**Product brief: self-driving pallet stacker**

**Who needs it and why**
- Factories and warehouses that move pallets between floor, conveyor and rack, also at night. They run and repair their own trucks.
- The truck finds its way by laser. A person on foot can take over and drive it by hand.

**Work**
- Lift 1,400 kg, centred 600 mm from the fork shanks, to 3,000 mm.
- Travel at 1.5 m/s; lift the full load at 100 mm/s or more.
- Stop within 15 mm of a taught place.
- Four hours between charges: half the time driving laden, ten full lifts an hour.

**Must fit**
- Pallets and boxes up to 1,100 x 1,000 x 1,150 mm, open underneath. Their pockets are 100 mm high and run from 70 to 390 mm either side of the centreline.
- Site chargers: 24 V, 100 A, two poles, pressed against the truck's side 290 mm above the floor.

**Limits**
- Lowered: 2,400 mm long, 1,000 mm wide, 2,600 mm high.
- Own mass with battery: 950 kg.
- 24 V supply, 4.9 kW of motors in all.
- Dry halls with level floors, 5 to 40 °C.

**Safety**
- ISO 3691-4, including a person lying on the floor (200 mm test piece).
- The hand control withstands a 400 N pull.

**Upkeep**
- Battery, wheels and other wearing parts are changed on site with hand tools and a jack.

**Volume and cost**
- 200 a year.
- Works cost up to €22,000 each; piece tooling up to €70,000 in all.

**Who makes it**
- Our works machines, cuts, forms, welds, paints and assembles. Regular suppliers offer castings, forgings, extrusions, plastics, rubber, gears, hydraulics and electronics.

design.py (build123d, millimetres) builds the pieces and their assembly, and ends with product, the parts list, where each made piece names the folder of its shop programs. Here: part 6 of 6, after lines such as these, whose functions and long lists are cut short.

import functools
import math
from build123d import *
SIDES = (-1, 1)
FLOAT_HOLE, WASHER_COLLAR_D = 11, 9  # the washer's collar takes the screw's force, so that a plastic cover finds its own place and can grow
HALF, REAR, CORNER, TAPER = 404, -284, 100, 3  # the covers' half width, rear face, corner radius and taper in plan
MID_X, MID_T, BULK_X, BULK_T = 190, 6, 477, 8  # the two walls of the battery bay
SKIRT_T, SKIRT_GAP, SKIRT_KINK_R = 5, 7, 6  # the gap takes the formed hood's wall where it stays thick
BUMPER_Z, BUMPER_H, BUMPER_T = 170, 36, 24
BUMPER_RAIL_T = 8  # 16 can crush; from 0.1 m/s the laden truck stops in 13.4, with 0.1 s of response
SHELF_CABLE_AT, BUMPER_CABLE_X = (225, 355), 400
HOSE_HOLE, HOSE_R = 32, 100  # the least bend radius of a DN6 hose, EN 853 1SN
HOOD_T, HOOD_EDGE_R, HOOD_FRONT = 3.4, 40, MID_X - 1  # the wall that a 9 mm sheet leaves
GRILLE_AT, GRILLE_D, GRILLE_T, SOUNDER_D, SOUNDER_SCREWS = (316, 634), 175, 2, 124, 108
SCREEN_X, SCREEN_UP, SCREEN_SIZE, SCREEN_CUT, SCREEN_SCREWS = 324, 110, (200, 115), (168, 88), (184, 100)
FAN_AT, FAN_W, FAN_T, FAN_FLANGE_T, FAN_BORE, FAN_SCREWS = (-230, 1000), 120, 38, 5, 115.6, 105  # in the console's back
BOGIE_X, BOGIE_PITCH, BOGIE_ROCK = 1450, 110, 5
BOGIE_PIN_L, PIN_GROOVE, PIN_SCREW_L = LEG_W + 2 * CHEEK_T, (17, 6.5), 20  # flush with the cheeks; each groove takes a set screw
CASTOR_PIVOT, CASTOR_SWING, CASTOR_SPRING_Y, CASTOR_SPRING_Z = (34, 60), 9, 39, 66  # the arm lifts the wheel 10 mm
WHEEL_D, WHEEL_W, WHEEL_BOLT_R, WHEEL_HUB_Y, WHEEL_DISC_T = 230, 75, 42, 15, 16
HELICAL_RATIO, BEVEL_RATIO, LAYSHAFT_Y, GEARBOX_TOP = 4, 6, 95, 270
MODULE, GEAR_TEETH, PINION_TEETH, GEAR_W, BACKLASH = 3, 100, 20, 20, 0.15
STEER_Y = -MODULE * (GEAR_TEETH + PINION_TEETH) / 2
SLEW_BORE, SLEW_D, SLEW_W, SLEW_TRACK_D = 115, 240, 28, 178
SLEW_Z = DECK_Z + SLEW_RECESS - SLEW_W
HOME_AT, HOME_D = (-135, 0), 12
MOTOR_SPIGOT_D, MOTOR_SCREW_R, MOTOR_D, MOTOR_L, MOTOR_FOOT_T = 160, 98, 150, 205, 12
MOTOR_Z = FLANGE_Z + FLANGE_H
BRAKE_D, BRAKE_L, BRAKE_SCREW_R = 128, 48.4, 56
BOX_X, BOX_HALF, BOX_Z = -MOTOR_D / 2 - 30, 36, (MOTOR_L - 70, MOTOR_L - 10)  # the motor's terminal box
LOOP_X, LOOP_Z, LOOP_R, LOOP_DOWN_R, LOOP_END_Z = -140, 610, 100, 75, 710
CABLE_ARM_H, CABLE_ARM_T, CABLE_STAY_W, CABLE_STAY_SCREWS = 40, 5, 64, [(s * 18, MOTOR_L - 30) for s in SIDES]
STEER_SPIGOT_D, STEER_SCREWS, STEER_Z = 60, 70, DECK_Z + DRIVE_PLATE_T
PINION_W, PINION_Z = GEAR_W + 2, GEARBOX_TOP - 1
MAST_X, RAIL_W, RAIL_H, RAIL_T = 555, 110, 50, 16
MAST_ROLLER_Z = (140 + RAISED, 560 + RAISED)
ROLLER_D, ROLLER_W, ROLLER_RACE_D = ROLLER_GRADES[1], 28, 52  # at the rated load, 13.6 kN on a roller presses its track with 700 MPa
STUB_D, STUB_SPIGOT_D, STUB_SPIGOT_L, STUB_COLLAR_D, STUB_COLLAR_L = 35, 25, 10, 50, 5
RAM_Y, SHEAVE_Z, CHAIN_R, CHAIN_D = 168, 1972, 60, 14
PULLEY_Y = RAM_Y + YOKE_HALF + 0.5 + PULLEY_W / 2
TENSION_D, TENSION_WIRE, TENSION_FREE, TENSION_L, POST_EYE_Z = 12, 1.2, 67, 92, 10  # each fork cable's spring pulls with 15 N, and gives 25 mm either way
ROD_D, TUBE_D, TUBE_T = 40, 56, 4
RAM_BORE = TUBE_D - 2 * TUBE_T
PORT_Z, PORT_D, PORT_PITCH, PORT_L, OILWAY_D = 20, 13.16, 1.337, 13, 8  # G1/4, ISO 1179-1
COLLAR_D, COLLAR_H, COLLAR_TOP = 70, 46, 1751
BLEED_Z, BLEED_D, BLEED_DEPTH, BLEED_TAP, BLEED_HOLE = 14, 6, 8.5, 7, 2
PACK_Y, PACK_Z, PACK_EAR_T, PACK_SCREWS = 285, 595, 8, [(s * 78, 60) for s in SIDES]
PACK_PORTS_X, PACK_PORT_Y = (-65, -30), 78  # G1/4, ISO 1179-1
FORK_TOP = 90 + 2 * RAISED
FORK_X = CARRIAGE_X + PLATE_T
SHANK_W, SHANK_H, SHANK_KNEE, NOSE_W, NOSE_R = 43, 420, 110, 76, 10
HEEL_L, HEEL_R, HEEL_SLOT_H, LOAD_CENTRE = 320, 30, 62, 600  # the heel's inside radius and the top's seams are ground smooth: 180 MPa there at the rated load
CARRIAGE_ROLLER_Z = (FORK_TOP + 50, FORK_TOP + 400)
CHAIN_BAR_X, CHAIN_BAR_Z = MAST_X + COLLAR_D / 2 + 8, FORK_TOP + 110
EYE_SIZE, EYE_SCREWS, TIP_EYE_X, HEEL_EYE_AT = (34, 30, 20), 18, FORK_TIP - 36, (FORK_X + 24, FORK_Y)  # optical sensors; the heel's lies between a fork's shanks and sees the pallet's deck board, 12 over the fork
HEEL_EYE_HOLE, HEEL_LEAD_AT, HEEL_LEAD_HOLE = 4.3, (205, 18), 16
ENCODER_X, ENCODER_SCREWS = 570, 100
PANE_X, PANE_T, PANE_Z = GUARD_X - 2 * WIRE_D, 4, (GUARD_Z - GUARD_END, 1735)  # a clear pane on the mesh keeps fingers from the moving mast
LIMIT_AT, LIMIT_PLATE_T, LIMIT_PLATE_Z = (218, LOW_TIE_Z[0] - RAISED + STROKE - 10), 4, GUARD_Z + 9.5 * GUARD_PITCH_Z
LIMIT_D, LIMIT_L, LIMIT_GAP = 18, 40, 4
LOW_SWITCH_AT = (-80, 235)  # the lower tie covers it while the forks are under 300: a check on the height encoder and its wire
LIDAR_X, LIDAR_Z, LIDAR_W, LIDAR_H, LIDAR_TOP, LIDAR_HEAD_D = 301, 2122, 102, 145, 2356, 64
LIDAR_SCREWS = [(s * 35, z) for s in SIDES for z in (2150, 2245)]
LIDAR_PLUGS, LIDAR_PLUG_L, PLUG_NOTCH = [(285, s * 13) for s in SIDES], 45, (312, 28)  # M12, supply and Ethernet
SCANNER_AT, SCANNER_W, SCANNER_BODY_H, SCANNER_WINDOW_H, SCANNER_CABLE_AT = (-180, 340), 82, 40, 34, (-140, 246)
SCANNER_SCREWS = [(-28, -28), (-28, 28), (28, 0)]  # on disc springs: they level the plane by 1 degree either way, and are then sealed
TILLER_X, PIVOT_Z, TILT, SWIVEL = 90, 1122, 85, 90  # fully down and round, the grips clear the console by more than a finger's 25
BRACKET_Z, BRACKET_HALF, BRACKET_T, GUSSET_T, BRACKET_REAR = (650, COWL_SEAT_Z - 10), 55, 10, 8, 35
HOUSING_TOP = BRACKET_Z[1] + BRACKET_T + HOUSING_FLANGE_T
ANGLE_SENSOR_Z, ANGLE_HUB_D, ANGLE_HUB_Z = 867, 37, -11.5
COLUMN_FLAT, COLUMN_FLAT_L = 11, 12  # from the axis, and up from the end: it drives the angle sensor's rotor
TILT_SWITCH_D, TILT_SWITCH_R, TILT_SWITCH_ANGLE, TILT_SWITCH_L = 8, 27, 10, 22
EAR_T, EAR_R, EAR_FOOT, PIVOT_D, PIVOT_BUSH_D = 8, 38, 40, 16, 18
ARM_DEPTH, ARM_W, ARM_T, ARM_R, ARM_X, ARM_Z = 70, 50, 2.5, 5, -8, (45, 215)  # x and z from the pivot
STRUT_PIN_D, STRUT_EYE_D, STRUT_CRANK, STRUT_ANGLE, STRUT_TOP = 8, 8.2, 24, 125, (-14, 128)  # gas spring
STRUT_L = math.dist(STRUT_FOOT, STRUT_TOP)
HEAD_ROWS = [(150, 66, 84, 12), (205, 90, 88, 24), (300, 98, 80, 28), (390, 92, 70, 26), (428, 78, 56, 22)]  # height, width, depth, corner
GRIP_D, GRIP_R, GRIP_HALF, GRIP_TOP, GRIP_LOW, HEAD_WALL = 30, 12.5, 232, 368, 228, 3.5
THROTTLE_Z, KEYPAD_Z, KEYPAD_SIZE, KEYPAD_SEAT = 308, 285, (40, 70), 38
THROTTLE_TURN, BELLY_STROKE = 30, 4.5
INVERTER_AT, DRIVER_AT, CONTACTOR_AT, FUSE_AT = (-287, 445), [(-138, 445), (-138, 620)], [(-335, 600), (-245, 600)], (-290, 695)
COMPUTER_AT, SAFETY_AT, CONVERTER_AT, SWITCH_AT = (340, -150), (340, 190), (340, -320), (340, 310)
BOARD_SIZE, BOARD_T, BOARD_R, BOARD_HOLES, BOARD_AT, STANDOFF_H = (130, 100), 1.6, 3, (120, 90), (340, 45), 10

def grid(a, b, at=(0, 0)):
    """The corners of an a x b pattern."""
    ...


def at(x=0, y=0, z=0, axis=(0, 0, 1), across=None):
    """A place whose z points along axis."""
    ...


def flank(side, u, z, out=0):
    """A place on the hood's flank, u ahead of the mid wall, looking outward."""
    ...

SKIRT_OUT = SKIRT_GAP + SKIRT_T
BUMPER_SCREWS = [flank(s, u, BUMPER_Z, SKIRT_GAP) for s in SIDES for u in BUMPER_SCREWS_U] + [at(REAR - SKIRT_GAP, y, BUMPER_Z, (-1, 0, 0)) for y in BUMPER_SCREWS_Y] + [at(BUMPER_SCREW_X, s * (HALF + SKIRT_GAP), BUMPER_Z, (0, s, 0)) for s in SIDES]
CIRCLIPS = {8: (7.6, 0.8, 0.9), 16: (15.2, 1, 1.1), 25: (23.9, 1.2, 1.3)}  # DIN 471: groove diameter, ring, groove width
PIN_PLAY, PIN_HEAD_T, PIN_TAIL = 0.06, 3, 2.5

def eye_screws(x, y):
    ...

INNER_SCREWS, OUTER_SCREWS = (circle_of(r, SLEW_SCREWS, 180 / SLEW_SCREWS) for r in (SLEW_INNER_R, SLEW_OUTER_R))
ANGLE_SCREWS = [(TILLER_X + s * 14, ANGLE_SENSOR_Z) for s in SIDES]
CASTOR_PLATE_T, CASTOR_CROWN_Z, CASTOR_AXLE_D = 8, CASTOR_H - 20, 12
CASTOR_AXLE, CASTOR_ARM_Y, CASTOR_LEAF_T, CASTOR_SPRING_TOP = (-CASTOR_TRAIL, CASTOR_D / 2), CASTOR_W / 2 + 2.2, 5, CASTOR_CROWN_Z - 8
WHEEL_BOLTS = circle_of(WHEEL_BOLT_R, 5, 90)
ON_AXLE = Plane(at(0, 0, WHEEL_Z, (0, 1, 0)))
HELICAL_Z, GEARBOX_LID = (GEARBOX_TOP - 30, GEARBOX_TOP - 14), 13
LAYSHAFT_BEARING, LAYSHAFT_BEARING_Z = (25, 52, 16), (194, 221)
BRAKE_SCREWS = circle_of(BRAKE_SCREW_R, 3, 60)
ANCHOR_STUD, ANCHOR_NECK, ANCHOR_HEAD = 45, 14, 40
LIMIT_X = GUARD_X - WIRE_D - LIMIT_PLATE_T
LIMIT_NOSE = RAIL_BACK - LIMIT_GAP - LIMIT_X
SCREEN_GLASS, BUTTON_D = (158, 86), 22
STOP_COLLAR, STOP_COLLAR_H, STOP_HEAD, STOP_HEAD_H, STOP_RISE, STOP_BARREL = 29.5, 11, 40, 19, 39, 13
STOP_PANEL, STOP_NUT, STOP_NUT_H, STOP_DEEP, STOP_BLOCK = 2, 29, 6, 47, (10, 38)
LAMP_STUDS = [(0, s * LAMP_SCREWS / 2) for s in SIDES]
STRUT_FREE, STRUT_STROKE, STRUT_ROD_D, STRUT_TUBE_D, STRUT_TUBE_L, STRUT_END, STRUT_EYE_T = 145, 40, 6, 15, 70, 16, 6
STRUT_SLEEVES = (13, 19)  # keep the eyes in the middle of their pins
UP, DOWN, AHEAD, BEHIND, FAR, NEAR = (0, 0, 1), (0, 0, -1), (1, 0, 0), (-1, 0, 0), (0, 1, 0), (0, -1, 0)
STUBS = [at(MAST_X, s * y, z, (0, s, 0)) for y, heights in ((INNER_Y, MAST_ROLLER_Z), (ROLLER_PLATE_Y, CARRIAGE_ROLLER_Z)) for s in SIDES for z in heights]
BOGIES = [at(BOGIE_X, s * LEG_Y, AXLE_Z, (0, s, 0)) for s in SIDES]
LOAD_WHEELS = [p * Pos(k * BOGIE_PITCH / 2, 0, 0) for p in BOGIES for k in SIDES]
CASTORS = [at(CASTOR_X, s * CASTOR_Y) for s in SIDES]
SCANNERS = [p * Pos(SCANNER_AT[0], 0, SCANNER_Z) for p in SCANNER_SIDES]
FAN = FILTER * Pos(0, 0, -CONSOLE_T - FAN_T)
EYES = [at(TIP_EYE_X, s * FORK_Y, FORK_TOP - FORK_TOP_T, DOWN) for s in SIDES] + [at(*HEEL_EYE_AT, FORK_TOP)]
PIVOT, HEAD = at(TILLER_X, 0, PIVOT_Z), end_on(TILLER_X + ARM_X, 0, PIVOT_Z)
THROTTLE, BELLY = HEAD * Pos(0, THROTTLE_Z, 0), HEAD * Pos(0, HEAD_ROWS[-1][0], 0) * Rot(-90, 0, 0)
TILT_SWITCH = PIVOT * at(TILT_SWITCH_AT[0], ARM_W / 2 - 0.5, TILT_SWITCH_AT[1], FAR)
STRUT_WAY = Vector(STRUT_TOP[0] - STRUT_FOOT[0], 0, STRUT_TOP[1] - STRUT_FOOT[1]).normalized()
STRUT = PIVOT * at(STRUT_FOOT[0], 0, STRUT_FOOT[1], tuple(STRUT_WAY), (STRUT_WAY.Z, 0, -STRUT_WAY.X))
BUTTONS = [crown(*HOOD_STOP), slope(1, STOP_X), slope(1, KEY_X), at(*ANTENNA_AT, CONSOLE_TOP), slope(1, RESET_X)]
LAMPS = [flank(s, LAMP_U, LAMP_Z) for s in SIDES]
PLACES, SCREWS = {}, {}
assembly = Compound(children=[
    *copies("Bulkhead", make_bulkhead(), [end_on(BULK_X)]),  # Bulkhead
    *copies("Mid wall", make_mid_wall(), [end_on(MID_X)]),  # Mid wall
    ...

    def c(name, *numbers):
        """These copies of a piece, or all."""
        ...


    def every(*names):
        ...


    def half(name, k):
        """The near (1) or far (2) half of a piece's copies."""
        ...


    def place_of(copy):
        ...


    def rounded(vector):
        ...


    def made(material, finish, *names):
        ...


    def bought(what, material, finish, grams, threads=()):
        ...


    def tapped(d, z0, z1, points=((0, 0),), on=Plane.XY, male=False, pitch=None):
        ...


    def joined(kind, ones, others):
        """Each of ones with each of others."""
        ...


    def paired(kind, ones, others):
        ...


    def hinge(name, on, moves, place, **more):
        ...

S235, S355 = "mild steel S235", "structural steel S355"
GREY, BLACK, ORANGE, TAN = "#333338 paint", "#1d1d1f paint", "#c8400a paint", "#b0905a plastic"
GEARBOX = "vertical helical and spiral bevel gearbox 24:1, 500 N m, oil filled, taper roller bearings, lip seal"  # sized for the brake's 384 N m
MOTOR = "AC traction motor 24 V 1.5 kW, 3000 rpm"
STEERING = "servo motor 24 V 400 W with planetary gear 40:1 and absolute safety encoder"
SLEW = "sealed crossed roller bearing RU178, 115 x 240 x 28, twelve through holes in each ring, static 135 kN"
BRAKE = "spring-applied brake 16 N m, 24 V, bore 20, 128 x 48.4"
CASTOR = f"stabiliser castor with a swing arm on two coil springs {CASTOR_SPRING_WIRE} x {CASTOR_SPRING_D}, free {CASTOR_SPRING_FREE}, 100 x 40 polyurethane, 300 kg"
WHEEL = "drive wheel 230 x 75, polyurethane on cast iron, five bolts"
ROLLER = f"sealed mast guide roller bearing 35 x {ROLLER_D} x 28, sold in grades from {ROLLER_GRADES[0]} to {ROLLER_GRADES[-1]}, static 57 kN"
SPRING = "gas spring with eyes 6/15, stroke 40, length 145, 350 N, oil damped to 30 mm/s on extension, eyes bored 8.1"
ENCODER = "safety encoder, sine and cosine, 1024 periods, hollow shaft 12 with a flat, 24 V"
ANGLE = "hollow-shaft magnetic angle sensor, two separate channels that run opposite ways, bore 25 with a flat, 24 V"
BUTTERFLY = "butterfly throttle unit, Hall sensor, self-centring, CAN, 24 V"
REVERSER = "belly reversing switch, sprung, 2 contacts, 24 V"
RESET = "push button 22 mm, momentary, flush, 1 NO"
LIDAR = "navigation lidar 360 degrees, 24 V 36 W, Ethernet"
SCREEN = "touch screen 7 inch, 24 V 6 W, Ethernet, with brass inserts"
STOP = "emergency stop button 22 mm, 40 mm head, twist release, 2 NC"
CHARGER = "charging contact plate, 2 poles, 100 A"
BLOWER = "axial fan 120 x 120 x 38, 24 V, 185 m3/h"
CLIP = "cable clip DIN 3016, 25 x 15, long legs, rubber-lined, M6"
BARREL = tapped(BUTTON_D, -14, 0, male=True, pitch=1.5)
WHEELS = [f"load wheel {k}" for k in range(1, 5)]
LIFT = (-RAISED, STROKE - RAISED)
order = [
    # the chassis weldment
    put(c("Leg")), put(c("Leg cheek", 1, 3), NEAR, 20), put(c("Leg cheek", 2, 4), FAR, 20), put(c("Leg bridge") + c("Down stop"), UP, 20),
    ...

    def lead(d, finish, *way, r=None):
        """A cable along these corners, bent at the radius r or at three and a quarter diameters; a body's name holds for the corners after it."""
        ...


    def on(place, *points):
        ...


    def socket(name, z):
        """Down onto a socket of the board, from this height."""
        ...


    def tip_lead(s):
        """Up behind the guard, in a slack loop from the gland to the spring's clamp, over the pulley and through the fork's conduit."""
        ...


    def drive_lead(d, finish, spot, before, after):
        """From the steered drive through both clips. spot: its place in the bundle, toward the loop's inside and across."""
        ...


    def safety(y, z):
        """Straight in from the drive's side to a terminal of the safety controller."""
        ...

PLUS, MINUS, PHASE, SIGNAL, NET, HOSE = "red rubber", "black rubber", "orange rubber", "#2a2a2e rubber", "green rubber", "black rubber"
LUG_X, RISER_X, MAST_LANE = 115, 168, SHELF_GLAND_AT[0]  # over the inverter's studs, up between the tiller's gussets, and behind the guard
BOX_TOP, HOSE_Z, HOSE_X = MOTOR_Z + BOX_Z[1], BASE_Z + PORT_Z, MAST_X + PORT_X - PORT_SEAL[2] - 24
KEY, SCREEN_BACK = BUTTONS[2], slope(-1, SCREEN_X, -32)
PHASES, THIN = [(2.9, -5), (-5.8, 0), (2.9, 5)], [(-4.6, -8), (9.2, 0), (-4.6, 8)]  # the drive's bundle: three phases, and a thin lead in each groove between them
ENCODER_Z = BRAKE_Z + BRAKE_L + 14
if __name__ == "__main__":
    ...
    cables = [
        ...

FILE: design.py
        *[lead(2, finish, (279, -295, 812 + s), (212 + s, -295, 812 + s), (212 + s, FAN_AT[0], 880), (224 + s, FAN_AT[0], FAN_AT[1] - FAN_W / 2)) for s, finish in zip(SIDES, (PLUS, MINUS))],
        lead(5, SIGNAL, (380, -50, 840), (380, -10, 860), *socket("computer", 860)),
        lead(5, SIGNAL, (122, -320, 400), (92, -320, 400), (80, -320, 790), (RISER_X, -200, 819), (250, -200, 819), (250, -30, 835), *socket("drives", 835)),
        lead(5, SIGNAL, (155, -213, 400), (155, -170, 400)),
        lead(5, SIGNAL, (160, -138, 510), (160, -138, 555)),
        lead(5, SIGNAL, (296.5, 275, 744), (260, 275, 744), (*SHELF_CABLE_AT, 760), (*SHELF_CABLE_AT, 880), (255, 120, 880), *socket("battery", 858)),
        lead(6, NET, (391, 300, 820), (415, 300, 820), (415, 100, 890), (415, -100, 890), (425, -150, 845), (401, -150, 845)),
        lead(6, NET, (SAFETY_AT[0], 235, 820), (SAFETY_AT[0], 270, 820)),
        lead(6, NET, *on(SCREEN_BACK, (0, 0, 0), (0, 0, -38)), (340, 290, 900), (340, 290, 831)),
        lead(4, SIGNAL, *on(BUTTONS[3], (0, 0, -44), (0, 0, -90)), (370, 290, 890), (370, 290, 831)),
        # the lidar's supply and its Ethernet
        *[lead(6, finish, (x, y, LIDAR_Z - LIDAR_PLUG_L), (x, y, 2040), (385, y, 1790), (390, y, 1720), (456, s * 110, 1700), (456, s * 280, 1660), (456, s * 280, 1200), (MAST_LANE, s * 280, 1120), (MAST_LANE, s * 280, end[2]), end)
          for s, (x, y), finish, end in zip(SIDES, LIDAR_PLUGS, (SIGNAL, NET), ((401, -292, 828), (391, 280, 815)))],
        # sensors, tiller, lamps and sounder
        *[tip_lead(s) for s in SIDES],
        lead(4, SIGNAL, "carriage", *on(EYES[2], (0, -EYE_SIZE[1] / 2, EYE_SIZE[2] / 2)), *[(x, HEEL_LEAD_AT[0], FORK_TOP + HEEL_LEAD_AT[1]) for x in (HEEL_EYE_AT[0], MAST_X + CHAIN_R)], (MAST_X + CHAIN_R, PULLEY_Y, CHAIN_BAR_Z - 20)),
        lead(4, SIGNAL, (LIMIT_X + LIMIT_NOSE - LIMIT_L, *LIMIT_AT), (436, *LIMIT_AT), (436, 262, 1560), (MAST_LANE, 262, 1480), (MAST_LANE, 262, 825), (423, 262, 825), (423, 110, 850), *socket("limit", 850)),
        lead(6, SIGNAL, (ENCODER_X - 36, 0, HOSE_Z), (310, 0, HOSE_Z), (310, 8, 365), (RISER_X, 8, 365), (RISER_X, 8, 745), (RISER_X, 24, 780), (RISER_X, 24, 850), (255, 55, 850), *socket("height", 850)),
        lead(4, SIGNAL, (TILLER_X + 26, 0, ANGLE_SENSOR_Z), (140, 0, ANGLE_SENSOR_Z), (160, 5, 838), (255, 46, 838), *socket("angle", 838)),
        lead(5, SIGNAL, "tiller", *on(PIVOT, (ARM_X + 10, 10, THROTTLE_Z - 20), (ARM_X + 10, 12, 150), (2, 15, 100), (-9, 14, 50)), "column", *on(PIVOT, (-13, 12, 0), (-1, 2.5, -46), (-1, 2.5, -275)), "chassis", (TILLER_X, 2.5, 825), (200, -5, 825), (260, 35, 828), *socket("tiller", 845)),
        lead(3, SIGNAL, "tiller", *on(HEAD, (0, HEAD_ROWS[-1][0] - HEAD_WALL - 14, 0), (0, THROTTLE_Z + 20, 0))),
        lead(2, SIGNAL, "tiller", *on(HEAD, (0, KEYPAD_Z - 20, KEYPAD_SEAT), (0, KEYPAD_Z - 20, 0), (0, THROTTLE_Z - 20, 0))),

        *[lead(4, SIGNAL, *on(p, (0, 0, 0), (0, 0, -24)), flank(s, -80, 820, -24).position, (RISER_X, s * 335, 835), (235, s * 335, 835), (235, 45 + s * 17, 835), *socket(name, 835)) for s, p, name in zip(SIDES, LAMPS, ("near lamp", "far lamp"))],
        lead(4, SIGNAL, (GRILLE_AT[0] - 34, -365, GRILLE_AT[1]), (SHELF_CABLE_AT[0], -365, GRILLE_AT[1]), (SHELF_CABLE_AT[0], -SHELF_CABLE_AT[1], 760), (SHELF_CABLE_AT[0], -SHELF_CABLE_AT[1], 824), (SHELF_CABLE_AT[0], -30, 830), *socket("sounder", 830)),
        # the safety controller's inputs
        lead(6, SIGNAL, *on(BUTTONS[0], (5, -19, -39), (5, -50, -39)), (215, -310, 845), (215, 160, 845), (299, 160, 845)),
        lead(6, SIGNAL, *on(BUTTONS[1], (5, 19, -39), (5, 45, -39), (5, 45, -130)), (320, 200, 930), (320, 200, 865)),
        lead(4, SIGNAL, *on(BUTTONS[4], (0, 0, -44), (0, 0, -110)), (360, 200, 920), (360, 200, 865)),
        lead(5, SIGNAL, (BUMPER_CABLE_X, -HALF - SKIRT_OUT, BUMPER_Z), (BUMPER_CABLE_X, -340, BUMPER_Z), (BUMPER_CABLE_X, -20, 365), (RISER_X, -20, 365), (RISER_X, -20, 803), (208, -20, 803), (208, 175, 808), (299, 175, 808)),
        *[lead(6, SIGNAL, *on(p, (0, -s * SCANNER_W / 2, -20), (0, -s * 70, -20)), (SCANNER_CABLE_AT[0], s * SCANNER_CABLE_AT[1], 272), (SCANNER_CABLE_AT[0], s * SCANNER_CABLE_AT[1], 338), (RISER_X, s * 255, 326), (RISER_X, s * 34, 326), (RISER_X, s * 34, 815), (245 - s * 5, s * 34, 815), (245 - s * 5, 200 + s * 8, 815), (299, 200 + s * 8, 815)) for s, p in zip(SIDES, SCANNERS)],
        drive_lead(5, SIGNAL, THIN[1], [(-29, 0, ENCODER_Z), (-70, 0, ENCODER_Z)], [(10, 14, 656), (40, 60, 656), (40, 120, 835), *safety(182, 854)]),
        lead(5, SIGNAL, (0, STEER_Y, STEER_Z + 225), (0, STEER_Y, 578), (95, -150, 578), (RISER_X - 6, -42, 578), (RISER_X - 8, 75, 625), (RISER_X - 8, 75, 800), (110, 150, 825), (112, 188, 840), *safety(192, 854)),
        lead(4, SIGNAL, (5, PACK_Y, PACK_Z), (-12, PACK_Y, PACK_Z), (-12, PACK_Y, 640), (34, PACK_Y, 700), (34, PACK_Y, 835), *safety(202, 854)),
        lead(5, SIGNAL, (ENCODER_X - 36, -7, HOSE_Z), (300, -7, HOSE_Z), (300, -1, 365), (RISER_X, -1, 365), (RISER_X, -1, 800), (225, -1, 800), (225, 194, 800), (299, 194, 806)),
        lead(4, SIGNAL, (TILLER_X + 24, 10, ANGLE_SENSOR_Z), (140, 28, ANGLE_SENSOR_Z), (160, 34, 842), (200, 40, 842), (226, 186, 844), (299, 186, 844)),
        lead(4, SIGNAL, (BULK_X + LIMIT_NOSE - LIMIT_L, *LOW_SWITCH_AT), (380, *LOW_SWITCH_AT), (350, -10, 365), (RISER_X, -10, 365), (RISER_X, -10, 803), (200, 10, 803), (200, 184, 803), (270, 184, 803), (299, 184, 806)),
        lead(3, SIGNAL, "column", *on(TILT_SWITCH, (0, 0, -TILT_SWITCH_L), (0, 0, -34)), *on(PIVOT, (3, -3, -42), (3, -3, -275)), "chassis", (TILLER_X + 3, -3, 818), (200, 12, 818), (268, 30, 822), (268, 166, 822), (299, 166, 822)),
        lead(3, SIGNAL, "tiller", *on(PIVOT, (ARM_X, -12, 410), (ARM_X, -14, 370), (ARM_X + 26, -14, 335), (ARM_X + 26, -14, 280), (ARM_X + 10, -12, 220), (ARM_X + 10, -12, 150), (2, -15, 100), (-9, -14, 50)), "column", *on(PIVOT, (-13, -12, 0), (-2, -3.5, -46), (-2, -3.5, -275)), "chassis", (TILLER_X - 2, -3.5, 811), (200, 20, 810), (272, 30, 808), (272, 158, 812), (299, 158, 812)),
        # its outputs: contactors with their mirror contacts, torque-off with the brake's supply, and the brake
        *[lead(5, SIGNAL, (136, y, 612), (122, y, 612), (112, y + 14 - 28 * k, 625), (112, y + 14 - 28 * k, 780), (RISER_X, -260 + 8 * k, 808), (262 - 6 * k, -260 + 8 * k, 808), (262 - 6 * k, 100, 808), (262 - 6 * k, 222 + 6 * k, 836), (299, 222 + 6 * k, 836)) for k, (y, _) in enumerate(CONTACTOR_AT)],
        lead(6, SIGNAL, (122, -250, 400), (85, -250, 400), (85, -222, 600), (95, -222, 850), (270, -222, 854), (270, 212, 866), (299, 212, 856)),
        lead(4, SIGNAL, (139, -112, 391), (100, -112, 391), (100, -100, 600), (135, -66, 690), (140, -72, 854), (262, -72, 854), (262, 222, 872), (299, 222, 856)),
        drive_lead(6, SIGNAL, THIN[2], [(-59, 25, LOOP_Z - 8), (-90, 25, LOOP_Z - 8)], [(48, 55, 664), (48, 112, 835), *safety(172, 854)]),
    ]

    product = {
        "name": "Laser-guided pallet stacker, 1,400 kg",
        "yearly": 200,
        "pieces": {
            **made(S235, GREY, "Bulkhead", "Mid wall", "Skirt", "Gear guard", "Castor bracket", "Battery tray", "Shelf", "Cover tab", "Leg bridge", "Foot guard", "Post cap", "Bracket back", "Bracket gusset", "Bracket top", "Down stop", "Skirt stay", "Cable arm", "Cable stay"),
            **made(S355, GREY, "Deck", "Leg", "Leg cheek", "Mast base", "Post", "Drive plate", "Rocker"),
            **made(S235, BLACK, "Mast block", "Head tie", "Guard lug", "Guard strip", "Cross wire", "Upright wire", "Limit plate", "Fork nose", "Stay foot", "Stay side", "Stay web", "Stay seat", "Arm tube", "Scanner bracket", "Fork conduit"),
            **made(S355, BLACK, "Outer rail", "Outer tie", "Tie shelf", "Inner rail", "Mast head", "Lower tie", "Yoke cheek", "Yoke foot", "Roller stub", "Chain bracket", "Carriage plate", "Roller plate", "Chain bar", "Fork side", "Heel plate", "Fork top", "Ram foot", "Ram tube", "Ram collar", "Column", "Stop finger", "Column ear", "Arm hub"),
            **made("steel C45", "zinc steel", "Bogie pin", "Pivot pin", "Wheel axle", "Column housing"),
            **made("steel C45", "blackened steel", "Sheave", "Sheave pin"),
            **made("alloy steel 42CrMo4", "blackened steel", "Steering gear", "Steering pinion"),
            **made("alloy steel 42CrMo4", "zinc steel", "Strut pin"),
            **made("hardened shaft steel", "chrome", "Ram rod"),
            **made("cast iron", "blackened steel", "Ram gland", "Ram piston"),
            **made(S235, "blackened steel", "Stop tube"),
            **made("acetal (POM)", "black plastic", "Side pad", "Cable pulley", "Battery slide"),
            **made("PC", "clear", "Guard pane"),
            **made("aluminium 6061-T6", "aluminium", "Motor flange"),
            **made("aluminium 5052-H32", "aluminium", "Electrical plate"),
            **made("aluminium 5052-H32", GREY, "Lidar mount"),
            **made("steel DC01", ORANGE, "Console", "Console back", "Console front", "Sounder panel", "Side panel"),
            **made("steel DC01", "white paint", "Grille"),
            **made("ABS", "#c8400a plastic", "Hood"),
            **made("ABS", "#1d1d1f plastic", "Cowl"),
            **made("PA6-GF30", "#1d1d1f plastic", "Head front", "Head back"),
            **made("FR4", "green", "IO board"),
            **{name: {"bought": size} for name, size in SCREWS.items()},
            "Anchor nut": {"bought": "ISO4032 M16"}, "Anchor lock nut": {"bought": "ISO4035 M16"}, "Head nut": {"bought": "ISO7040 M6"}, "Lamp nut": {"bought": "ISO10511 M4"}, "Fan nut": {"bought": "ISO10511 M4"}, "Lamp washer": {"bought": "ISO7089 M4"},
            "Wheel bearing inner": {"bought": "BEARING 6204"}, "Wheel bearing outer": {"bought": "BEARING 6204"},
            **{name: bought("hardened dowel pin 10 m6 x 30, steel, ISO 8734", "hardened steel", "ground steel", 18) for name in ("Stop dowel", "Locating dowel")},
            "Steering stop": bought("hardened dowel pin 12 m6 x 40, steel, ISO 8734", "hardened steel", "ground steel", 35),
            "Bogie set screw": {"bought": f"ISO4026 M6x{PIN_SCREW_L}"}, "Rotor set screw": {"bought": "ISO4026 M4x6"}, "Cable gland": {"bought": "GLAND M16"},
            "Gland O-ring": {"bought": "ORING 44.8x2", "material": "rubber NBR"},
            **{name: {**bought("shaft circlip DIN 471 {} x {ring}, groove {groove} x {slot}".format(d, **dict(zip(("groove", "ring", "slot"), CIRCLIPS[d]))), "spring steel", "blackened spring steel", grams), "flexible": True} for name, d, grams in (("Sheave circlip", 25, 1.8), ("Column circlip", 25, 1.8), ("Pivot circlip", 16, 0.7), ("Strut circlip", 8, 0.2))},
            "Wheel shim": bought("shim ring DIN 988 20 x 28 x 1", "steel", "steel", 2.4),
            "Drag washer": bought("hardened support washer DIN 988 25 x 35 x 2", "hardened steel", "ground steel", 7),
            "Drag spring": bought("two disc springs DIN 2093 C, 50 x 25.4 x 1.25, in series, free 5.7", "spring steel", "blackened spring steel", 29),
            "Weld nut": bought("hexagon weld nut DIN 929 M10", "steel", GREY, 10, tapped(10, -1, 8)),
            "Port seal": bought("bonded seal G 1/4, 13.74 x 20.57 x 2.03, nitrile, 400 bar", "steel", "zinc steel", 2),
            "Spring post": bought("spring anchor post M6 with an eye", "steel", "zinc steel", 5, tapped(6, -10, 0, male=True)),
            "Cable spring": bought(f"extension spring {TENSION_WIRE} x {TENSION_D}, free {TENSION_FREE}, with hooks, 0.45 N/mm", "spring steel", "zinc steel", 12),
            "Cable clamp": bought("cable clamp with an eye, for 5 mm cable", "PA6", "black plastic", 2),
            "Pane standoff": bought("hexagon standoff M6 x 12, male and female, 13 across flats", "steel", "blackened steel", 14, tapped(6, -12, 0, male=True) + tapped(6, 12, 3)),
            **{name: bought("wide washer ISO 7093, 6.4 x 18 x 1.6", "steel", "blackened steel", 2.8) for name in ("Head washer", "Cover washer")},
            **{name: bought(f"collar washer 6.4 x 18 x 1.6, collar {WASHER_COLLAR_D} x {collar}", "steel", "blackened steel", 3.4) for name, collar in (("Hood washer", HOOD_T), ("Pane washer", PANE_T))},
            **{name: bought(f"open grommet for a {hole} mm hole", "rubber EPDM", "black rubber", 3) for name, hole in (("Shelf grommet", 24), ("Deck grommet", 26), ("Hose grommet", HOSE_HOLE), ("Heel grommet", HEEL_LEAD_HOLE))},
            "Entry grommet": bought("grommet strip for 2 mm sheet", "rubber EPDM", "black rubber", 6),
            "Window trim": bought("grommet strip for 6 mm plate", "rubber EPDM", "black rubber", 18),
            "Pad shim": bought("laminated shim 12.5 x 48 x 1, peeled or added to", "steel", "steel", 13),
            **{name: bought(f"spacer sleeve 8.2 x 12 x {length}", "PA6", "black plastic", 1) for name, length in zip(("Lower eye sleeve", "Upper eye sleeve"), STRUT_SLEEVES)},
            "Arm sleeve": bought("spacer sleeve 6.4 x 10 x 65", "steel", "zinc steel", 24),
            "Pinion washer": bought("end washer 6.4 x 30 x 3", "steel", "zinc steel", 16),
            "Levelling spring": bought("twelve disc springs DIN 2093 B, 12.5 x 6.2 x 0.5, in series, free 10.2", "spring steel", "blackened spring steel", 4),
            "Standoff": bought("hexagon standoff M3 x 10, male and female", "brass", "brass", 2, tapped(3, -6, 0, male=True) + tapped(3, STANDOFF_H, STANDOFF_H - 7)),
            "Panel nut": bought("panel nut M22 x 1.5", "PA6", "grey plastic", 2, tapped(BUTTON_D, 0, 5, pitch=1.5)),
            "Rocker bush": bought("wrapped composite bush 20 x 23 x 10", "steel, bronze and PTFE", "bronze", 8),
            "Sheave bush": bought("wrapped composite bush 25 x 28 x 30", "steel, bronze and PTFE", "bronze", 29),
            "Pivot bush": bought("wrapped composite bush 16 x 18 x 6", "steel, bronze and PTFE", "bronze", 3),
            "Column bush": bought("sintered bronze flanged bush 25 x 32 x 25", "sintered bronze", "bronze", 62),
            "Rod seal": bought("polyurethane U-cup 40 x 50 x 7 for a ram, 400 bar", "polyurethane rubber", "blue rubber", 5),
            "Wiper": bought("rod wiper 40 x 48 x 5/8, polyurethane, ISO 6195 A", "polyurethane rubber", "blue rubber", 2),
            "Load wheel": bought("load roller 82 x 96, polyurethane on steel, seats for 6204, 800 kg", "polyurethane on steel", TAN, 1300),
            "Guide roller": bought(ROLLER, "bearing steel", "steel", 460), "Roller inner ring": bought(ROLLER, "bearing steel", "steel", 360),
            "Castor plate": bought(CASTOR, "steel", "zinc steel", 1150), "Castor arm": bought(CASTOR, "steel", "zinc steel", 380), "Castor spring": bought(CASTOR, "spring steel", "blackened spring steel", 50),
            "Castor fork": bought(CASTOR, "steel", "zinc steel", 950), "Castor wheel": bought(CASTOR, "polyurethane on cast iron", TAN, 950),
            "Drive tyre": bought(WHEEL, "polyurethane", TAN, 1350), "Wheel centre": bought(WHEEL, "cast iron", "grey paint", 5000),
            "Gearbox case": bought(GEARBOX, "cast iron", "grey paint", 11000, tapped(8, GEARBOX_TOP, GEARBOX_TOP - GEARBOX_LID, INNER_SCREWS)),
            "Gearbox input": bought(GEARBOX, "hardened steel", "steel", 520), "Gearbox layshaft": bought(GEARBOX, "hardened steel", "steel", 2500),
            "Gearbox axle": bought(GEARBOX, "hardened steel", "steel", 4200, tapped(12, WHEEL_HUB_Y, 31, WHEEL_BOLTS)),
            "Axle bearing": bought(GEARBOX, "bearing steel", "steel", 430), "Layshaft bearing": bought(GEARBOX, "bearing steel", "steel", 150),
            "Motor housing": bought(MOTOR, "aluminium", "grey paint", 4200, tapped(6, MOTOR_L, MOTOR_L - 14, BRAKE_SCREWS) + tapped(6, BOX_X, BOX_X + 10, CABLE_STAY_SCREWS, Plane.YZ)),
            "Motor stator": bought(MOTOR, "electrical steel and copper", "copper", 8500), "Motor rotor": bought(MOTOR, "steel and aluminium", "steel", 5600),
            "Brake body": bought(BRAKE, "steel", "zinc steel", 2345, tapped(4, BRAKE_L, BRAKE_L - 10, [(0, s * 36) for s in SIDES])), "Brake disc": bought(BRAKE, "steel hub, aluminium disc with linings", "black", 255),
            "Motor encoder": bought(ENCODER, "aluminium", "black plastic", 150), "Encoder hub": bought(ENCODER, "steel", "steel", 40),
            "Slewing outer ring": bought(SLEW, "bearing steel", "ground steel", 3970), "Slewing inner ring": bought(SLEW, "bearing steel", "ground steel", 2830),
            "Steering motor": bought(STEERING, "steel and aluminium", "black paint", 4600),
            "Steering shaft": bought(STEERING, "steel", "steel", 400, tapped(6, PINION_Z - STEER_Z + 0.5, PINION_Z + PINION_W - STEER_Z - 4)),
            "Home switch": bought("inductive switch M12 x 1, 24 V", "brass", "nickel", 30, tapped(HOME_D, -40, 0, male=True, pitch=1)),
            "Power pack": bought("hydraulic power pack 24 V 3 kW, 9 l/min, 8 l tank with breather, relief valve 160 bar, check and lowering valves, pressure transducer", "steel and aluminium", "grey paint", 24000,
                                 tapped(PORT_D, PACK_PORT_Y - PORT_L, PACK_PORT_Y, [(x, 0) for x in PACK_PORTS_X], Plane.XZ, pitch=PORT_PITCH)),
            "Port elbow": bought("adjustable stud elbow G1/4 to M14 x 1.5, with lock nut and O-ring, 315 bar", "steel", "zinc steel", 55, tapped(PORT_D, -9, 0, male=True, pitch=PORT_PITCH)),
            "Burst valve": bought("hose burst valve G1/4", "steel", "zinc steel", 50, tapped(PORT_D, -12, 0, male=True, pitch=PORT_PITCH)),
            "Bleed screw": bought("bleed screw M6 with a cone seat, 250 bar", "steel", "blackened steel", 4, tapped(BLEED_D, 1 - BLEED_TAP, 2, male=True)),
            "Chain anchor": bought("leaf chain anchor M16 for 15.875 pitch, 4 x 4 lacing, with pin", "alloy steel", "zinc steel", 200, tapped(16, -ANCHOR_STUD, ANCHOR_NECK, male=True)),
            "Height encoder": bought("absolute safety draw-wire encoder 3 m, PL d, two safe channels and CAN, 24 V", "aluminium", "aluminium", 700),
            "Wire eye": bought("wire anchor M6 with an eye, for a draw wire's clip", "steel", "zinc steel", 5, tapped(6, -10, 0, male=True)),
            "Optical sensor": bought("diffuse photoelectric sensor with background suppression, 5 to 500 mm, 24 V", "ABS", "blue plastic", 40, tapped(4, 0, 12, eye_screws(0, 0))),
            "Limit switch": bought("inductive switch M18 x 1, 8 mm range, 24 V", "brass", "black paint", 50, tapped(LIMIT_D, -LIMIT_NOSE, 0, male=True, pitch=1)),
            "Tilt switch": bought("inductive switch M8 x 1, 2 mm range, 24 V", "stainless steel", "steel", 8, tapped(TILT_SWITCH_D, -EAR_T, 0, male=True, pitch=1)),
            "Angle rotor": bought(ANGLE, "aluminium and ferrite", "aluminium", 35, tapped(4, -ANGLE_HUB_D / 2, -COLUMN_FLAT - PIN_PLAY, [(0, ANGLE_HUB_Z)], Plane.YZ)),
            "Angle sensor": bought(ANGLE, "PA6", "black plastic", 80, tapped(4, GUSSET_T - BRACKET_HALF, GUSSET_T - BRACKET_HALF + 10, [(x - TILLER_X, 0) for x, _ in ANGLE_SCREWS], Plane.XZ)),
            "Lidar body": bought(LIDAR, "aluminium", "#3a86d0 paint", 1900, tapped(5, LIDAR_W / 2, LIDAR_W / 2 - 10, [(y, z - LIDAR_Z) for y, z in LIDAR_SCREWS], Plane.YZ) + tapped(12, 0, 10, [(x - LIDAR_X, y) for x, y in LIDAR_PLUGS], pitch=1)), "Lidar head": bought(LIDAR, "PC", "black plastic", 500),
            "Lidar plug": bought("moulded cable plug M12, keyed, straight", "TPU and brass", "black plastic", 20, tapped(12, 0, 8, male=True, pitch=1)),
            "Corner scanner": bought("safety laser scanner 270 degrees, 24 V 4 W", "aluminium and PC", "black plastic", 670, tapped(6, 0, -10, SCANNER_SCREWS)),
            "Bumper": bought(f"safety edge {BUMPER_H} x {BUMPER_T} on a formed aluminium rail, {BUMPER_T - BUMPER_RAIL_T} of travel, 2 channels", "aluminium and EPDM", "#3c3c40 plastic", 1900, [t for p in BUMPER_SCREWS for t in tapped(6, SKIRT_T, SKIRT_T + BUMPER_RAIL_T, on=Plane(Pos(0, 0, -BUMPER_Z) * p))]),
            "Charging block": bought(CHARGER, "PA6", "black plastic", 400), **{name: bought(CHARGER, "copper", "copper", 260) for name in ("Plus contact", "Minus contact")},
            "Gas spring tube": bought(SPRING, "steel", "black paint", 45), "Gas spring rod": bought(SPRING, "steel", "chrome", 23),
            "Throttle": bought(BUTTERFLY, "PA6", "black plastic", 100), "Throttle wings": bought(BUTTERFLY, "PA6", "black plastic", 60),
            "Belly switch": bought(REVERSER, "PA6", "black plastic", 30), "Belly cap": bought(REVERSER, "PA6", "black plastic", 40),
            "Keypad": bought("self-adhesive keypad, six keys: lift, lower, horn, creep, manual, automatic", "silicone on PC", "#303034 plastic", 12),
            "Traction inverter": bought("AC traction controller 24 V 200 A, CAN, with brake output, safe torque off and a key input that precharges", "aluminium", "black plastic", 1700),
            "Steering drive": bought("servo drive 24 V 50 A, CAN, with safe torque off and a key input that precharges", "aluminium", "black paint", 600),
            "Pump controller": bought("DC pump controller 24 V 200 A, CAN, with a key input that precharges", "aluminium", "black plastic", 800),
            "Contactor": bought("contactor 250 A with a mirror contact, coil 24 V", "steel and copper", "zinc steel", 450),
            "Fuse": bought("two fuses 160 A in a covered holder with a common stud", "PBT", "brown plastic", 160),
            **{name: bought(f"fuse {amps} A in a covered holder", "PBT", "black plastic", 40) for name, amps in (("Control fuse", 15), ("Steering fuse", 40))},
            "Computer": bought("fanless industrial computer 24 V 30 W, Ethernet, CAN", "aluminium", "aluminium", 1900),
            "Safety controller": bought("safety controller 24 V 8 W, two channels, speed and position monitor, analogue inputs, relay outputs, Ethernet", "PC", "yellow plastic", 400),
            "Converter": bought("isolated DC converter 24 V to 24 V 200 W, fused", "aluminium", "aluminium", 600),
            "Ethernet switch": bought("Ethernet switch with wireless client, 24 V 6 W", "steel", "grey paint", 450),
            "Battery": bought("lithium iron phosphate battery 24 V 210 Ah with protection, thermistors, an enable input, a switched charging port, a handle and a 350 A socket", "steel-cased cells", "black paint", 58000),
            "Battery plug": bought("battery plug 350 A, keyed, with sprung detent contacts and a pull handle", "PC and copper", "red plastic", 450),
            "Fan frame": bought(BLOWER, "pbt, glass-filled", "black plastic", 180), "Fan rotor": bought(BLOWER, "pbt, glass-filled, on a steel ring magnet", "black plastic", 124),
            "Fan filter": bought("finger guard with a filter mat for a 120 mm fan", "ABS", "black plastic", 50),
            "Clip band": bought(CLIP, "steel", "zinc steel", 15), "Clip liner": bought(CLIP, "rubber EPDM", "black rubber", 3.4),
            "Screen case": bought(SCREEN, "ABS", "#2a2c36 plastic", 450, tapped(4, 0, 7.5, grid(*SCREEN_SCREWS))), "Screen glass": bought(SCREEN, "glass", "#5f8fb8 plastic", 70),
            "Stop button": bought(STOP, "PA6", "black plastic", 14, tapped(BUTTON_D, -STOP_BARREL, -0.5, male=True, pitch=1.5)), "Stop button head": bought(STOP, "PA6", "red plastic", 14),
            "Stop button nut": bought(STOP, "PA6", "grey plastic", 4, tapped(BUTTON_D, -STOP_PANEL - STOP_NUT_H, -STOP_PANEL, pitch=1.5)), "Stop button contacts": bought(STOP, "PA6", "grey plastic", 28),
            "Key switch": bought("key switch 22 mm, 2 poles, 24 V 16 A", "PA6", "black plastic", 60, BARREL),
            "Reset button": bought(RESET, "PA6", "black plastic", 30, BARREL), "Reset cap": bought(RESET, "PC", "blue plastic", 3),
            "Antenna": bought("wireless puck antenna 2.4 and 5 GHz", "ASA", "black plastic", 70, BARREL),
            "Marker lamp": bought("LED marker lamp 24 V 1 W", "PC", "white plastic", 25, tapped(4, -12, 0, LAMP_STUDS, male=True)),
            "Sounder": bought("voice sounder 24 V 10 W", "ABS", "grey plastic", 380, tapped(4, 0, 8, grid(SOUNDER_SCREWS, SOUNDER_SCREWS))),
            "Load": {**bought("empty pallet box 1100 x 1000 x 1150", "HDPE", "white plastic", 25000), "prop": True},
        },
        "bodies": {
            "chassis": c("Bulkhead"),
            "steering": every("Slewing inner ring", "Inner ring screw", "Steering gear", "Motor flange", "Gearbox case", "Axle bearing", "Layshaft bearing", "Motor housing", "Motor stator", "Motor screw", "Brake body", "Brake screw", "Motor encoder", "Encoder screw", "Cable stay", "Cable stay screw") + ["Locating dowel-3", "Steering stop-3", "Clip band-1", "Clip liner-1", "Clip screw-1"],
            "drive wheel": every("Gearbox axle", "Wheel centre", "Drive tyre", "Wheel bolt"),
            "layshaft": c("Gearbox layshaft"),
            "rotor": every("Gearbox input", "Motor rotor", "Brake disc", "Encoder hub"),
            "pinion": every("Steering shaft", "Steering pinion", "Pinion washer", "Pinion screw"),
            "inner mast": every("Inner rail", "Mast head", "Head tie", "Lower tie", "Yoke cheek", "Yoke foot", "Sheave pin", "Sheave circlip", "Ram rod", "Ram piston", "Stop tube", "Piston screw", "Rod screw") + half("Roller stub", 1) + half("Roller inner ring", 1) + half("Pad shim", 1) + half("Side pad", 1),
            "carriage": every("Carriage plate", "Roller plate", "Chain bar", "Wire eye", "Fork side", "Heel plate", "Fork top", "Fork nose", "Fork conduit", "Optical sensor", "Tip sensor screw", "Heel sensor screw", "Heel grommet", "Load") + [copy for name in ("Roller stub", "Roller inner ring", "Pad shim", "Side pad", "Chain anchor", "Anchor lock nut", "Anchor nut", "Cable gland") for copy in half(name, 2)],
            **{f"roller {k}": c("Guide roller", k) for k in range(1, 9)},
            **{f"sheave {k}": c("Sheave", k) + c("Sheave bush", k) for k in (1, 2)},
            **{f"pulley {k}": c("Cable pulley", k) for k in (1, 2)},
            **{f"bogie {k}": [copy for name in ("Rocker", "Rocker bush", "Wheel axle", "Wheel bearing inner", "Wheel shim") for copy in half(name, k)] for k in (1, 2)},
            **{name: c("Load wheel", k) + c("Wheel bearing outer", 2 * k - 1, 2 * k) for k, name in enumerate(WHEELS, 1)},
            **{f"castor {k}": c("Castor fork", k) + half("Castor spring", k) for k in (1, 2)},
            **{f"castor arm {k}": c("Castor arm", k) for k in (1, 2)},
            **{f"castor wheel {k}": c("Castor wheel", k) for k in (1, 2)},
            "column": every("Column", "Stop finger", "Lower eye sleeve", "Drag washer", "Drag spring", "Column circlip", "Angle rotor", "Rotor set screw", "Column ear", "Tilt switch", "Pivot pin", "Pivot circlip") + ["Strut pin-1", "Strut circlip-1"],
            "tiller": every("Arm hub", "Pivot bush", "Arm tube", "Upper eye sleeve", "Arm sleeve", "Head front", "Head back", "Head washer", "Head bolt", "Head nut", "Grip screw", "Throttle", "Belly switch", "Keypad") + ["Strut pin-2", "Strut circlip-2"],
            "spring rod": c("Gas spring rod"),
            "wings": c("Throttle wings"),
            "belly cap": c("Belly cap"),
            "spring tube": c("Gas spring tube"),
            "fan": c("Fan rotor"),
        },
        "joins": [
            # MAG fillet welds; the long seams are stitched, and the cover tabs are welded from inside only
            *joined("weld", c("Leg"), every("Bulkhead", "Mid wall", "Mast base")), *paired("weld", c("Leg"), c("Down stop")), *joined("weld", c("Mid wall"), c("Weld nut")),
            *joined("weld", every("Bulkhead", "Mid wall"), every("Battery tray", "Skirt", "Shelf")),
            *joined("weld", c("Deck"), every("Mid wall", "Skirt", "Gear guard", "Castor bracket", "Skirt stay")), *joined("weld", c("Skirt"), c("Skirt stay")),
            *joined("weld", c("Mast base"), every("Bulkhead", "Foot guard", "Post", "Outer rail")),
            *joined("weld", c("Bulkhead"), every("Post", "Mast block")),
            *joined("weld", c("Outer rail"), every("Outer tie", "Tie shelf")), ["Outer tie-1", "Tie shelf-1", "weld"],
            *paired("weld", c("Post"), c("Post cap")), *paired("weld", c("Post"), c("Outer rail")), *paired("weld", c("Mast block"), c("Outer rail")),
            *joined("weld", c("Mid wall"), c("Cover tab", 1, 2, 3, 4, 5, 6, 9, 10)), *joined("weld", c("Bulkhead"), c("Cover tab", 7, 8, 11, 12)), *joined("weld", c("Shelf"), c("Cover tab", 13, 14, 15, 16)),
            *joined("weld", c("Mast head"), every("Inner rail", "Head tie", "Yoke cheek")), *joined("weld", c("Lower tie"), c("Inner rail")),
            *joined("weld", c("Carriage plate"), every("Roller plate", "Chain bar", "Fork side", "Heel plate", "Fork top")), *paired("weld", c("Fork side"), c("Heel plate")), *joined("weld", c("Chain bar"), c("Roller plate")), *paired("weld", c("Fork top"), c("Fork conduit")),
            *[join for k in (1, 2) for join in (
                *joined("weld", half("Leg cheek", k), c("Leg", k) + c("Leg bridge", k)), *joined("weld", c("Outer rail", k), half("Guard lug", k)),
                *joined("weld", c("Yoke foot", k), half("Yoke cheek", k)), *joined("weld", c("Fork top", k), half("Fork side", k) + half("Heel plate", k) + c("Fork nose", k)), *joined("weld", c("Fork nose", k), half("Fork side", k)),
                *joined("weld", c("Inner rail", k), c("Roller stub", 2 * k - 1, 2 * k)), *joined("weld", c("Roller plate", k), c("Roller stub", 2 * k + 3, 2 * k + 4)),
                *joined("weld", c("Ram tube", k), c("Ram foot", k) + c("Ram collar", k)), *joined("press", half("Rocker", k), half("Wheel axle", k)))],
            *joined("weld", c("Stay side"), every("Stay foot", "Stay web", "Stay seat")), *joined("weld", c("Bracket gusset"), every("Bracket back", "Bracket top")), ["Bracket back-1", "Cable arm-1", "weld"],
            *joined("weld", c("Column"), every("Column ear", "Stop finger")), *joined("weld", c("Arm tube"), c("Arm hub")), *joined("weld", c("Console"), every("Console back", "Console front")),
            # resistance welds
            *joined("weld", c("Cross wire"), c("Guard strip")), *joined("weld", c("Upright wire"), c("Cross wire")), *joined("weld", c("Limit plate"), c("Cross wire", 10, 11)),
            *paired("press", c("Rocker"), c("Rocker bush")), *paired("press", c("Sheave"), c("Sheave bush")), *paired("press", c("Arm hub"), c("Pivot bush")),
            *paired("press", c("Roller stub"), c("Roller inner ring")), *paired("press", c("Roller stub"), c("Side pad")),
            *[[f"{a}-{(n + 1) // 2}", f"Wheel bearing {b}-{n}", "press"] for n in range(1, 9) for a, b in (("Wheel axle", "inner"), ("Load wheel", "outer"))],
            *joined("press", c("Column housing"), every("Column bush", "Stop dowel")),
            *paired("press", c("Ram gland"), c("Rod seal")),  # the seal is folded into its groove and squeezed by the rod
            *joined("press", c("Deck"), c("Locating dowel", 1, 2)), ["Gearbox case-1", "Locating dowel-3", "press"], *joined("press", c("Drive plate"), c("Steering stop", 1, 2)), ["Steering gear-1", "Steering stop-3", "press"],
            *paired("linked", c("Cable spring"), c("Spring post")), *paired("linked", c("Cable clamp"), c("Cable spring")),
            ["Keypad-1", "Head front-1", "glue"], ["Battery plug-1", "Battery-1", "snap"], *paired("rests", c("Stop tube"), c("Ram piston")), *joined("rests", c("Load"), c("Fork top")),
        ],
        "joints": [
            hinge("steer", "chassis", "steering", at(z=SLEW_Z + SLEW_W / 2), range=[-90, 90]),
            hinge("traction", "steering", "drive wheel", ON_AXLE),
            hinge("layshaft", "steering", "layshaft", at(0, LAYSHAFT_Y, LAYSHAFT_BEARING_Z[1])),
            hinge("motor", "steering", "rotor", at(z=MOTOR_Z)),
            hinge("pinion", "chassis", "pinion", at(0, STEER_Y, STEER_Z)),
            {"name": "lift", "type": "slide", "on": "chassis", "moves": "inner mast", "at": [MAST_X, 0, MAST_ROLLER_Z[0]], "axis": UP, "range": LIFT},
            {"name": "forks", "type": "slide", "on": "inner mast", "moves": "carriage", "at": [MAST_X, 0, CARRIAGE_ROLLER_Z[0]], "axis": UP, "range": LIFT},
            *[hinge(f"roller {k}", "inner mast" if k < 5 else "carriage", f"roller {k}", p * Pos(0, 0, STUB_COLLAR_L + ROLLER_W / 2)) for k, p in enumerate(STUBS, 1)],
            *[hinge(f"{name} {k}", "inner mast", f"{name} {k}", at(MAST_X, s * y, SHEAVE_Z, FAR)) for name, y in (("sheave", RAM_Y), ("pulley", PULLEY_Y)) for k, s in enumerate(SIDES, 1)],
            *[hinge(f"bogie {k}", "chassis", f"bogie {k}", p, range=[-BOGIE_ROCK, BOGIE_ROCK]) for k, p in enumerate(BOGIES, 1)],
            *[hinge(name, f"bogie {k // 2 + 1}", name, at(*p.position, FAR)) for k, (name, p) in enumerate(zip(WHEELS, LOAD_WHEELS))],
            *[hinge(f"castor {k}", "chassis", f"castor {k}", p * Pos(0, 0, CASTOR_CROWN_Z)) for k, p in enumerate(CASTORS, 1)],
            *[hinge(f"castor arm {k}", f"castor {k}", f"castor arm {k}", p * at(CASTOR_PIVOT[0], 0, CASTOR_PIVOT[1], FAR), range=[0, CASTOR_SWING]) for k, p in enumerate(CASTORS, 1)],
            *[hinge(f"castor wheel {k}", f"castor arm {k}", f"castor wheel {k}", p) for k, p in enumerate(PLACES["Castor wheel"], 1)],
            hinge("tiller swivel", "chassis", "column", at(TILLER_X, 0, HOUSING_TOP), range=[-SWIVEL, SWIVEL], holds_by=["Drag washer-1", "Column bush-2"]),
            hinge("tiller tilt", "column", "tiller", at(TILLER_X, 0, PIVOT_Z, NEAR), range=[0, TILT], holds_by="hand"),  # let go, the gas spring stands it upright: 6.7 N m against its weight of 4.7
            hinge("spring eye", "column", "spring rod", at(*STRUT.position, NEAR)),
            hinge("fan", "chassis", "fan", FAN),
            hinge("throttle", "tiller", "wings", at(*THROTTLE.position, FAR), range=[-THROTTLE_TURN, THROTTLE_TURN], holds_by="hand"),
            {"name": "belly switch", "type": "slide", "on": "tiller", "moves": "belly cap", "at": rounded(BELLY.position), "axis": DOWN, "range": [0, BELLY_STROKE], "holds_by": "hand"},
            {"name": "gas spring", "type": "slide", "on": "spring rod", "moves": "spring tube", "at": rounded((STRUT * Pos(0, 0, STRUT_L / 2)).position), "axis": rounded(STRUT_WAY), "range": [round(STRUT_FREE - STRUT_STROKE - STRUT_L), round(STRUT_FREE - STRUT_L)]},
        ],
        "loops": [{"between": ["spring tube", "tiller"], "at": [TILLER_X + STRUT_TOP[0], 0, PIVOT_Z + STRUT_TOP[1]], "axis": FAR}],

        "stops": [
            {"joint": "lift", "at": LIFT[0], "between": ["Ram piston-1", "Ram foot-1"]}, {"joint": "lift", "at": LIFT[1], "between": ["Stop tube-1", "Ram gland-1"]},
            {"joint": "lift", "at": LIFT[0], "between": ["Carriage plate-1", "Down stop-1"]},
            *[{"joint": "tiller tilt", "at": end, "between": ["Arm hub-1", "Strut pin-1"]} for end in (0, TILT)],
            *[{"joint": "tiller swivel", "at": -s * SWIVEL, "between": ["Stop finger-1", f"Stop dowel-{k}"]} for k, s in enumerate(SIDES, 1)],
            *[{"joint": f"bogie {k}", "at": s * BOGIE_ROCK, "between": [f"Rocker-{2 * k}", f"Leg bridge-{k}"]} for k in (1, 2) for s in SIDES],
        ],
        "springs": [{"copy": copy, "from": [f"castor arm {k}", rounded(place_of(copy).origin)], "to": [f"castor {k}", rounded(place_of(copy).origin + Vector(0, 0, CASTOR_SPRING_TOP - CASTOR_SPRING_Z))]} for k in (1, 2) for copy in half("Castor spring", k)],
        "couples": [
            {"follows": "pinion", "drive": "steer", "ratio": -GEAR_TEETH / PINION_TEETH, "between": ["Steering pinion-1", "Steering gear-1"]},
            {"follows": "layshaft", "drive": "traction", "ratio": BEVEL_RATIO, "between": ["Gearbox layshaft-1", "Gearbox axle-1"], "unit": True},
            {"follows": "motor", "drive": "layshaft", "ratio": -HELICAL_RATIO, "between": ["Gearbox input-1", "Gearbox layshaft-1"], "unit": True},
            {"follows": "forks", "drive": "lift", "ratio": 1, "cable": True},
        ],
        "drives": [
            {"joint": "traction", "by": ["Motor stator-1", "Motor rotor-1"], "rated": 105, "peak": 260, "speed": 750, "brake": True},
            {"joint": "steer", "by": ["Steering motor-1", "Steering shaft-1"], "rated": 150, "peak": 300, "speed": 60, "brake": False},
            {"joint": "lift", "by": ["Ram tube-1", "Ram rod-1"], "rated": 33000, "peak": 40000, "speed": 58, "brake": True},
        ],
        "tools": [{"on": "Fork top-1", "at": [FORK_X + SHANK_W + LOAD_CENTRE, 0, FORK_TOP], "payload_kg": 1400}],
        "rolls": {"along": AHEAD, "wheels": [["traction", "Drive tyre-1"], *[[name, f"Load wheel-{k}"] for k, name in enumerate(WHEELS, 1)], *[[f"castor wheel {k}", f"Castor wheel-{k}"] for k in (1, 2)]], "driven_by": "traction"},
        "carries": [{"on": c("Fork top"), "newtons": 13700}],
        "cables": cables,
        "order": order,
        "show": [
            {"move": {"traction": 300, "lift": 60}, "seconds": 1.5},
            {"move": {"lift": 1000}, "seconds": 2},
            {"move": {"steer": 60, "tiller tilt": 50, "tiller swivel": 40}, "seconds": 1},
            {"move": {"steer": 0, "tiller tilt": 0, "tiller swivel": 0, "lift": 0}, "seconds": 2},
            {"move": {"traction": 0}, "seconds": 1},
        ],
        "spec": {
            "grams": 765000,
            "volts": 24, "watts": 4900,
            "flows": [{"of": "oil", "bar": 160, "in": [HOSE_X + 4, s * RAM_Y, HOSE_Z], "out": [MAST_X, s * (RAM_Y - (ROD_D + RAM_BORE) / 4), COLLAR_TOP - COLLAR_H + BLEED_Z]} for s in SIDES],
            "loads": [{"in": "Ram tube-1", "bar": 160}, {"joint": "tiller swivel", "newton_metres": 140}, {"joint": "tiller tilt", "newton_metres": 140}],  # the relief valve's pressure; 400 N at the grips
        },
    }
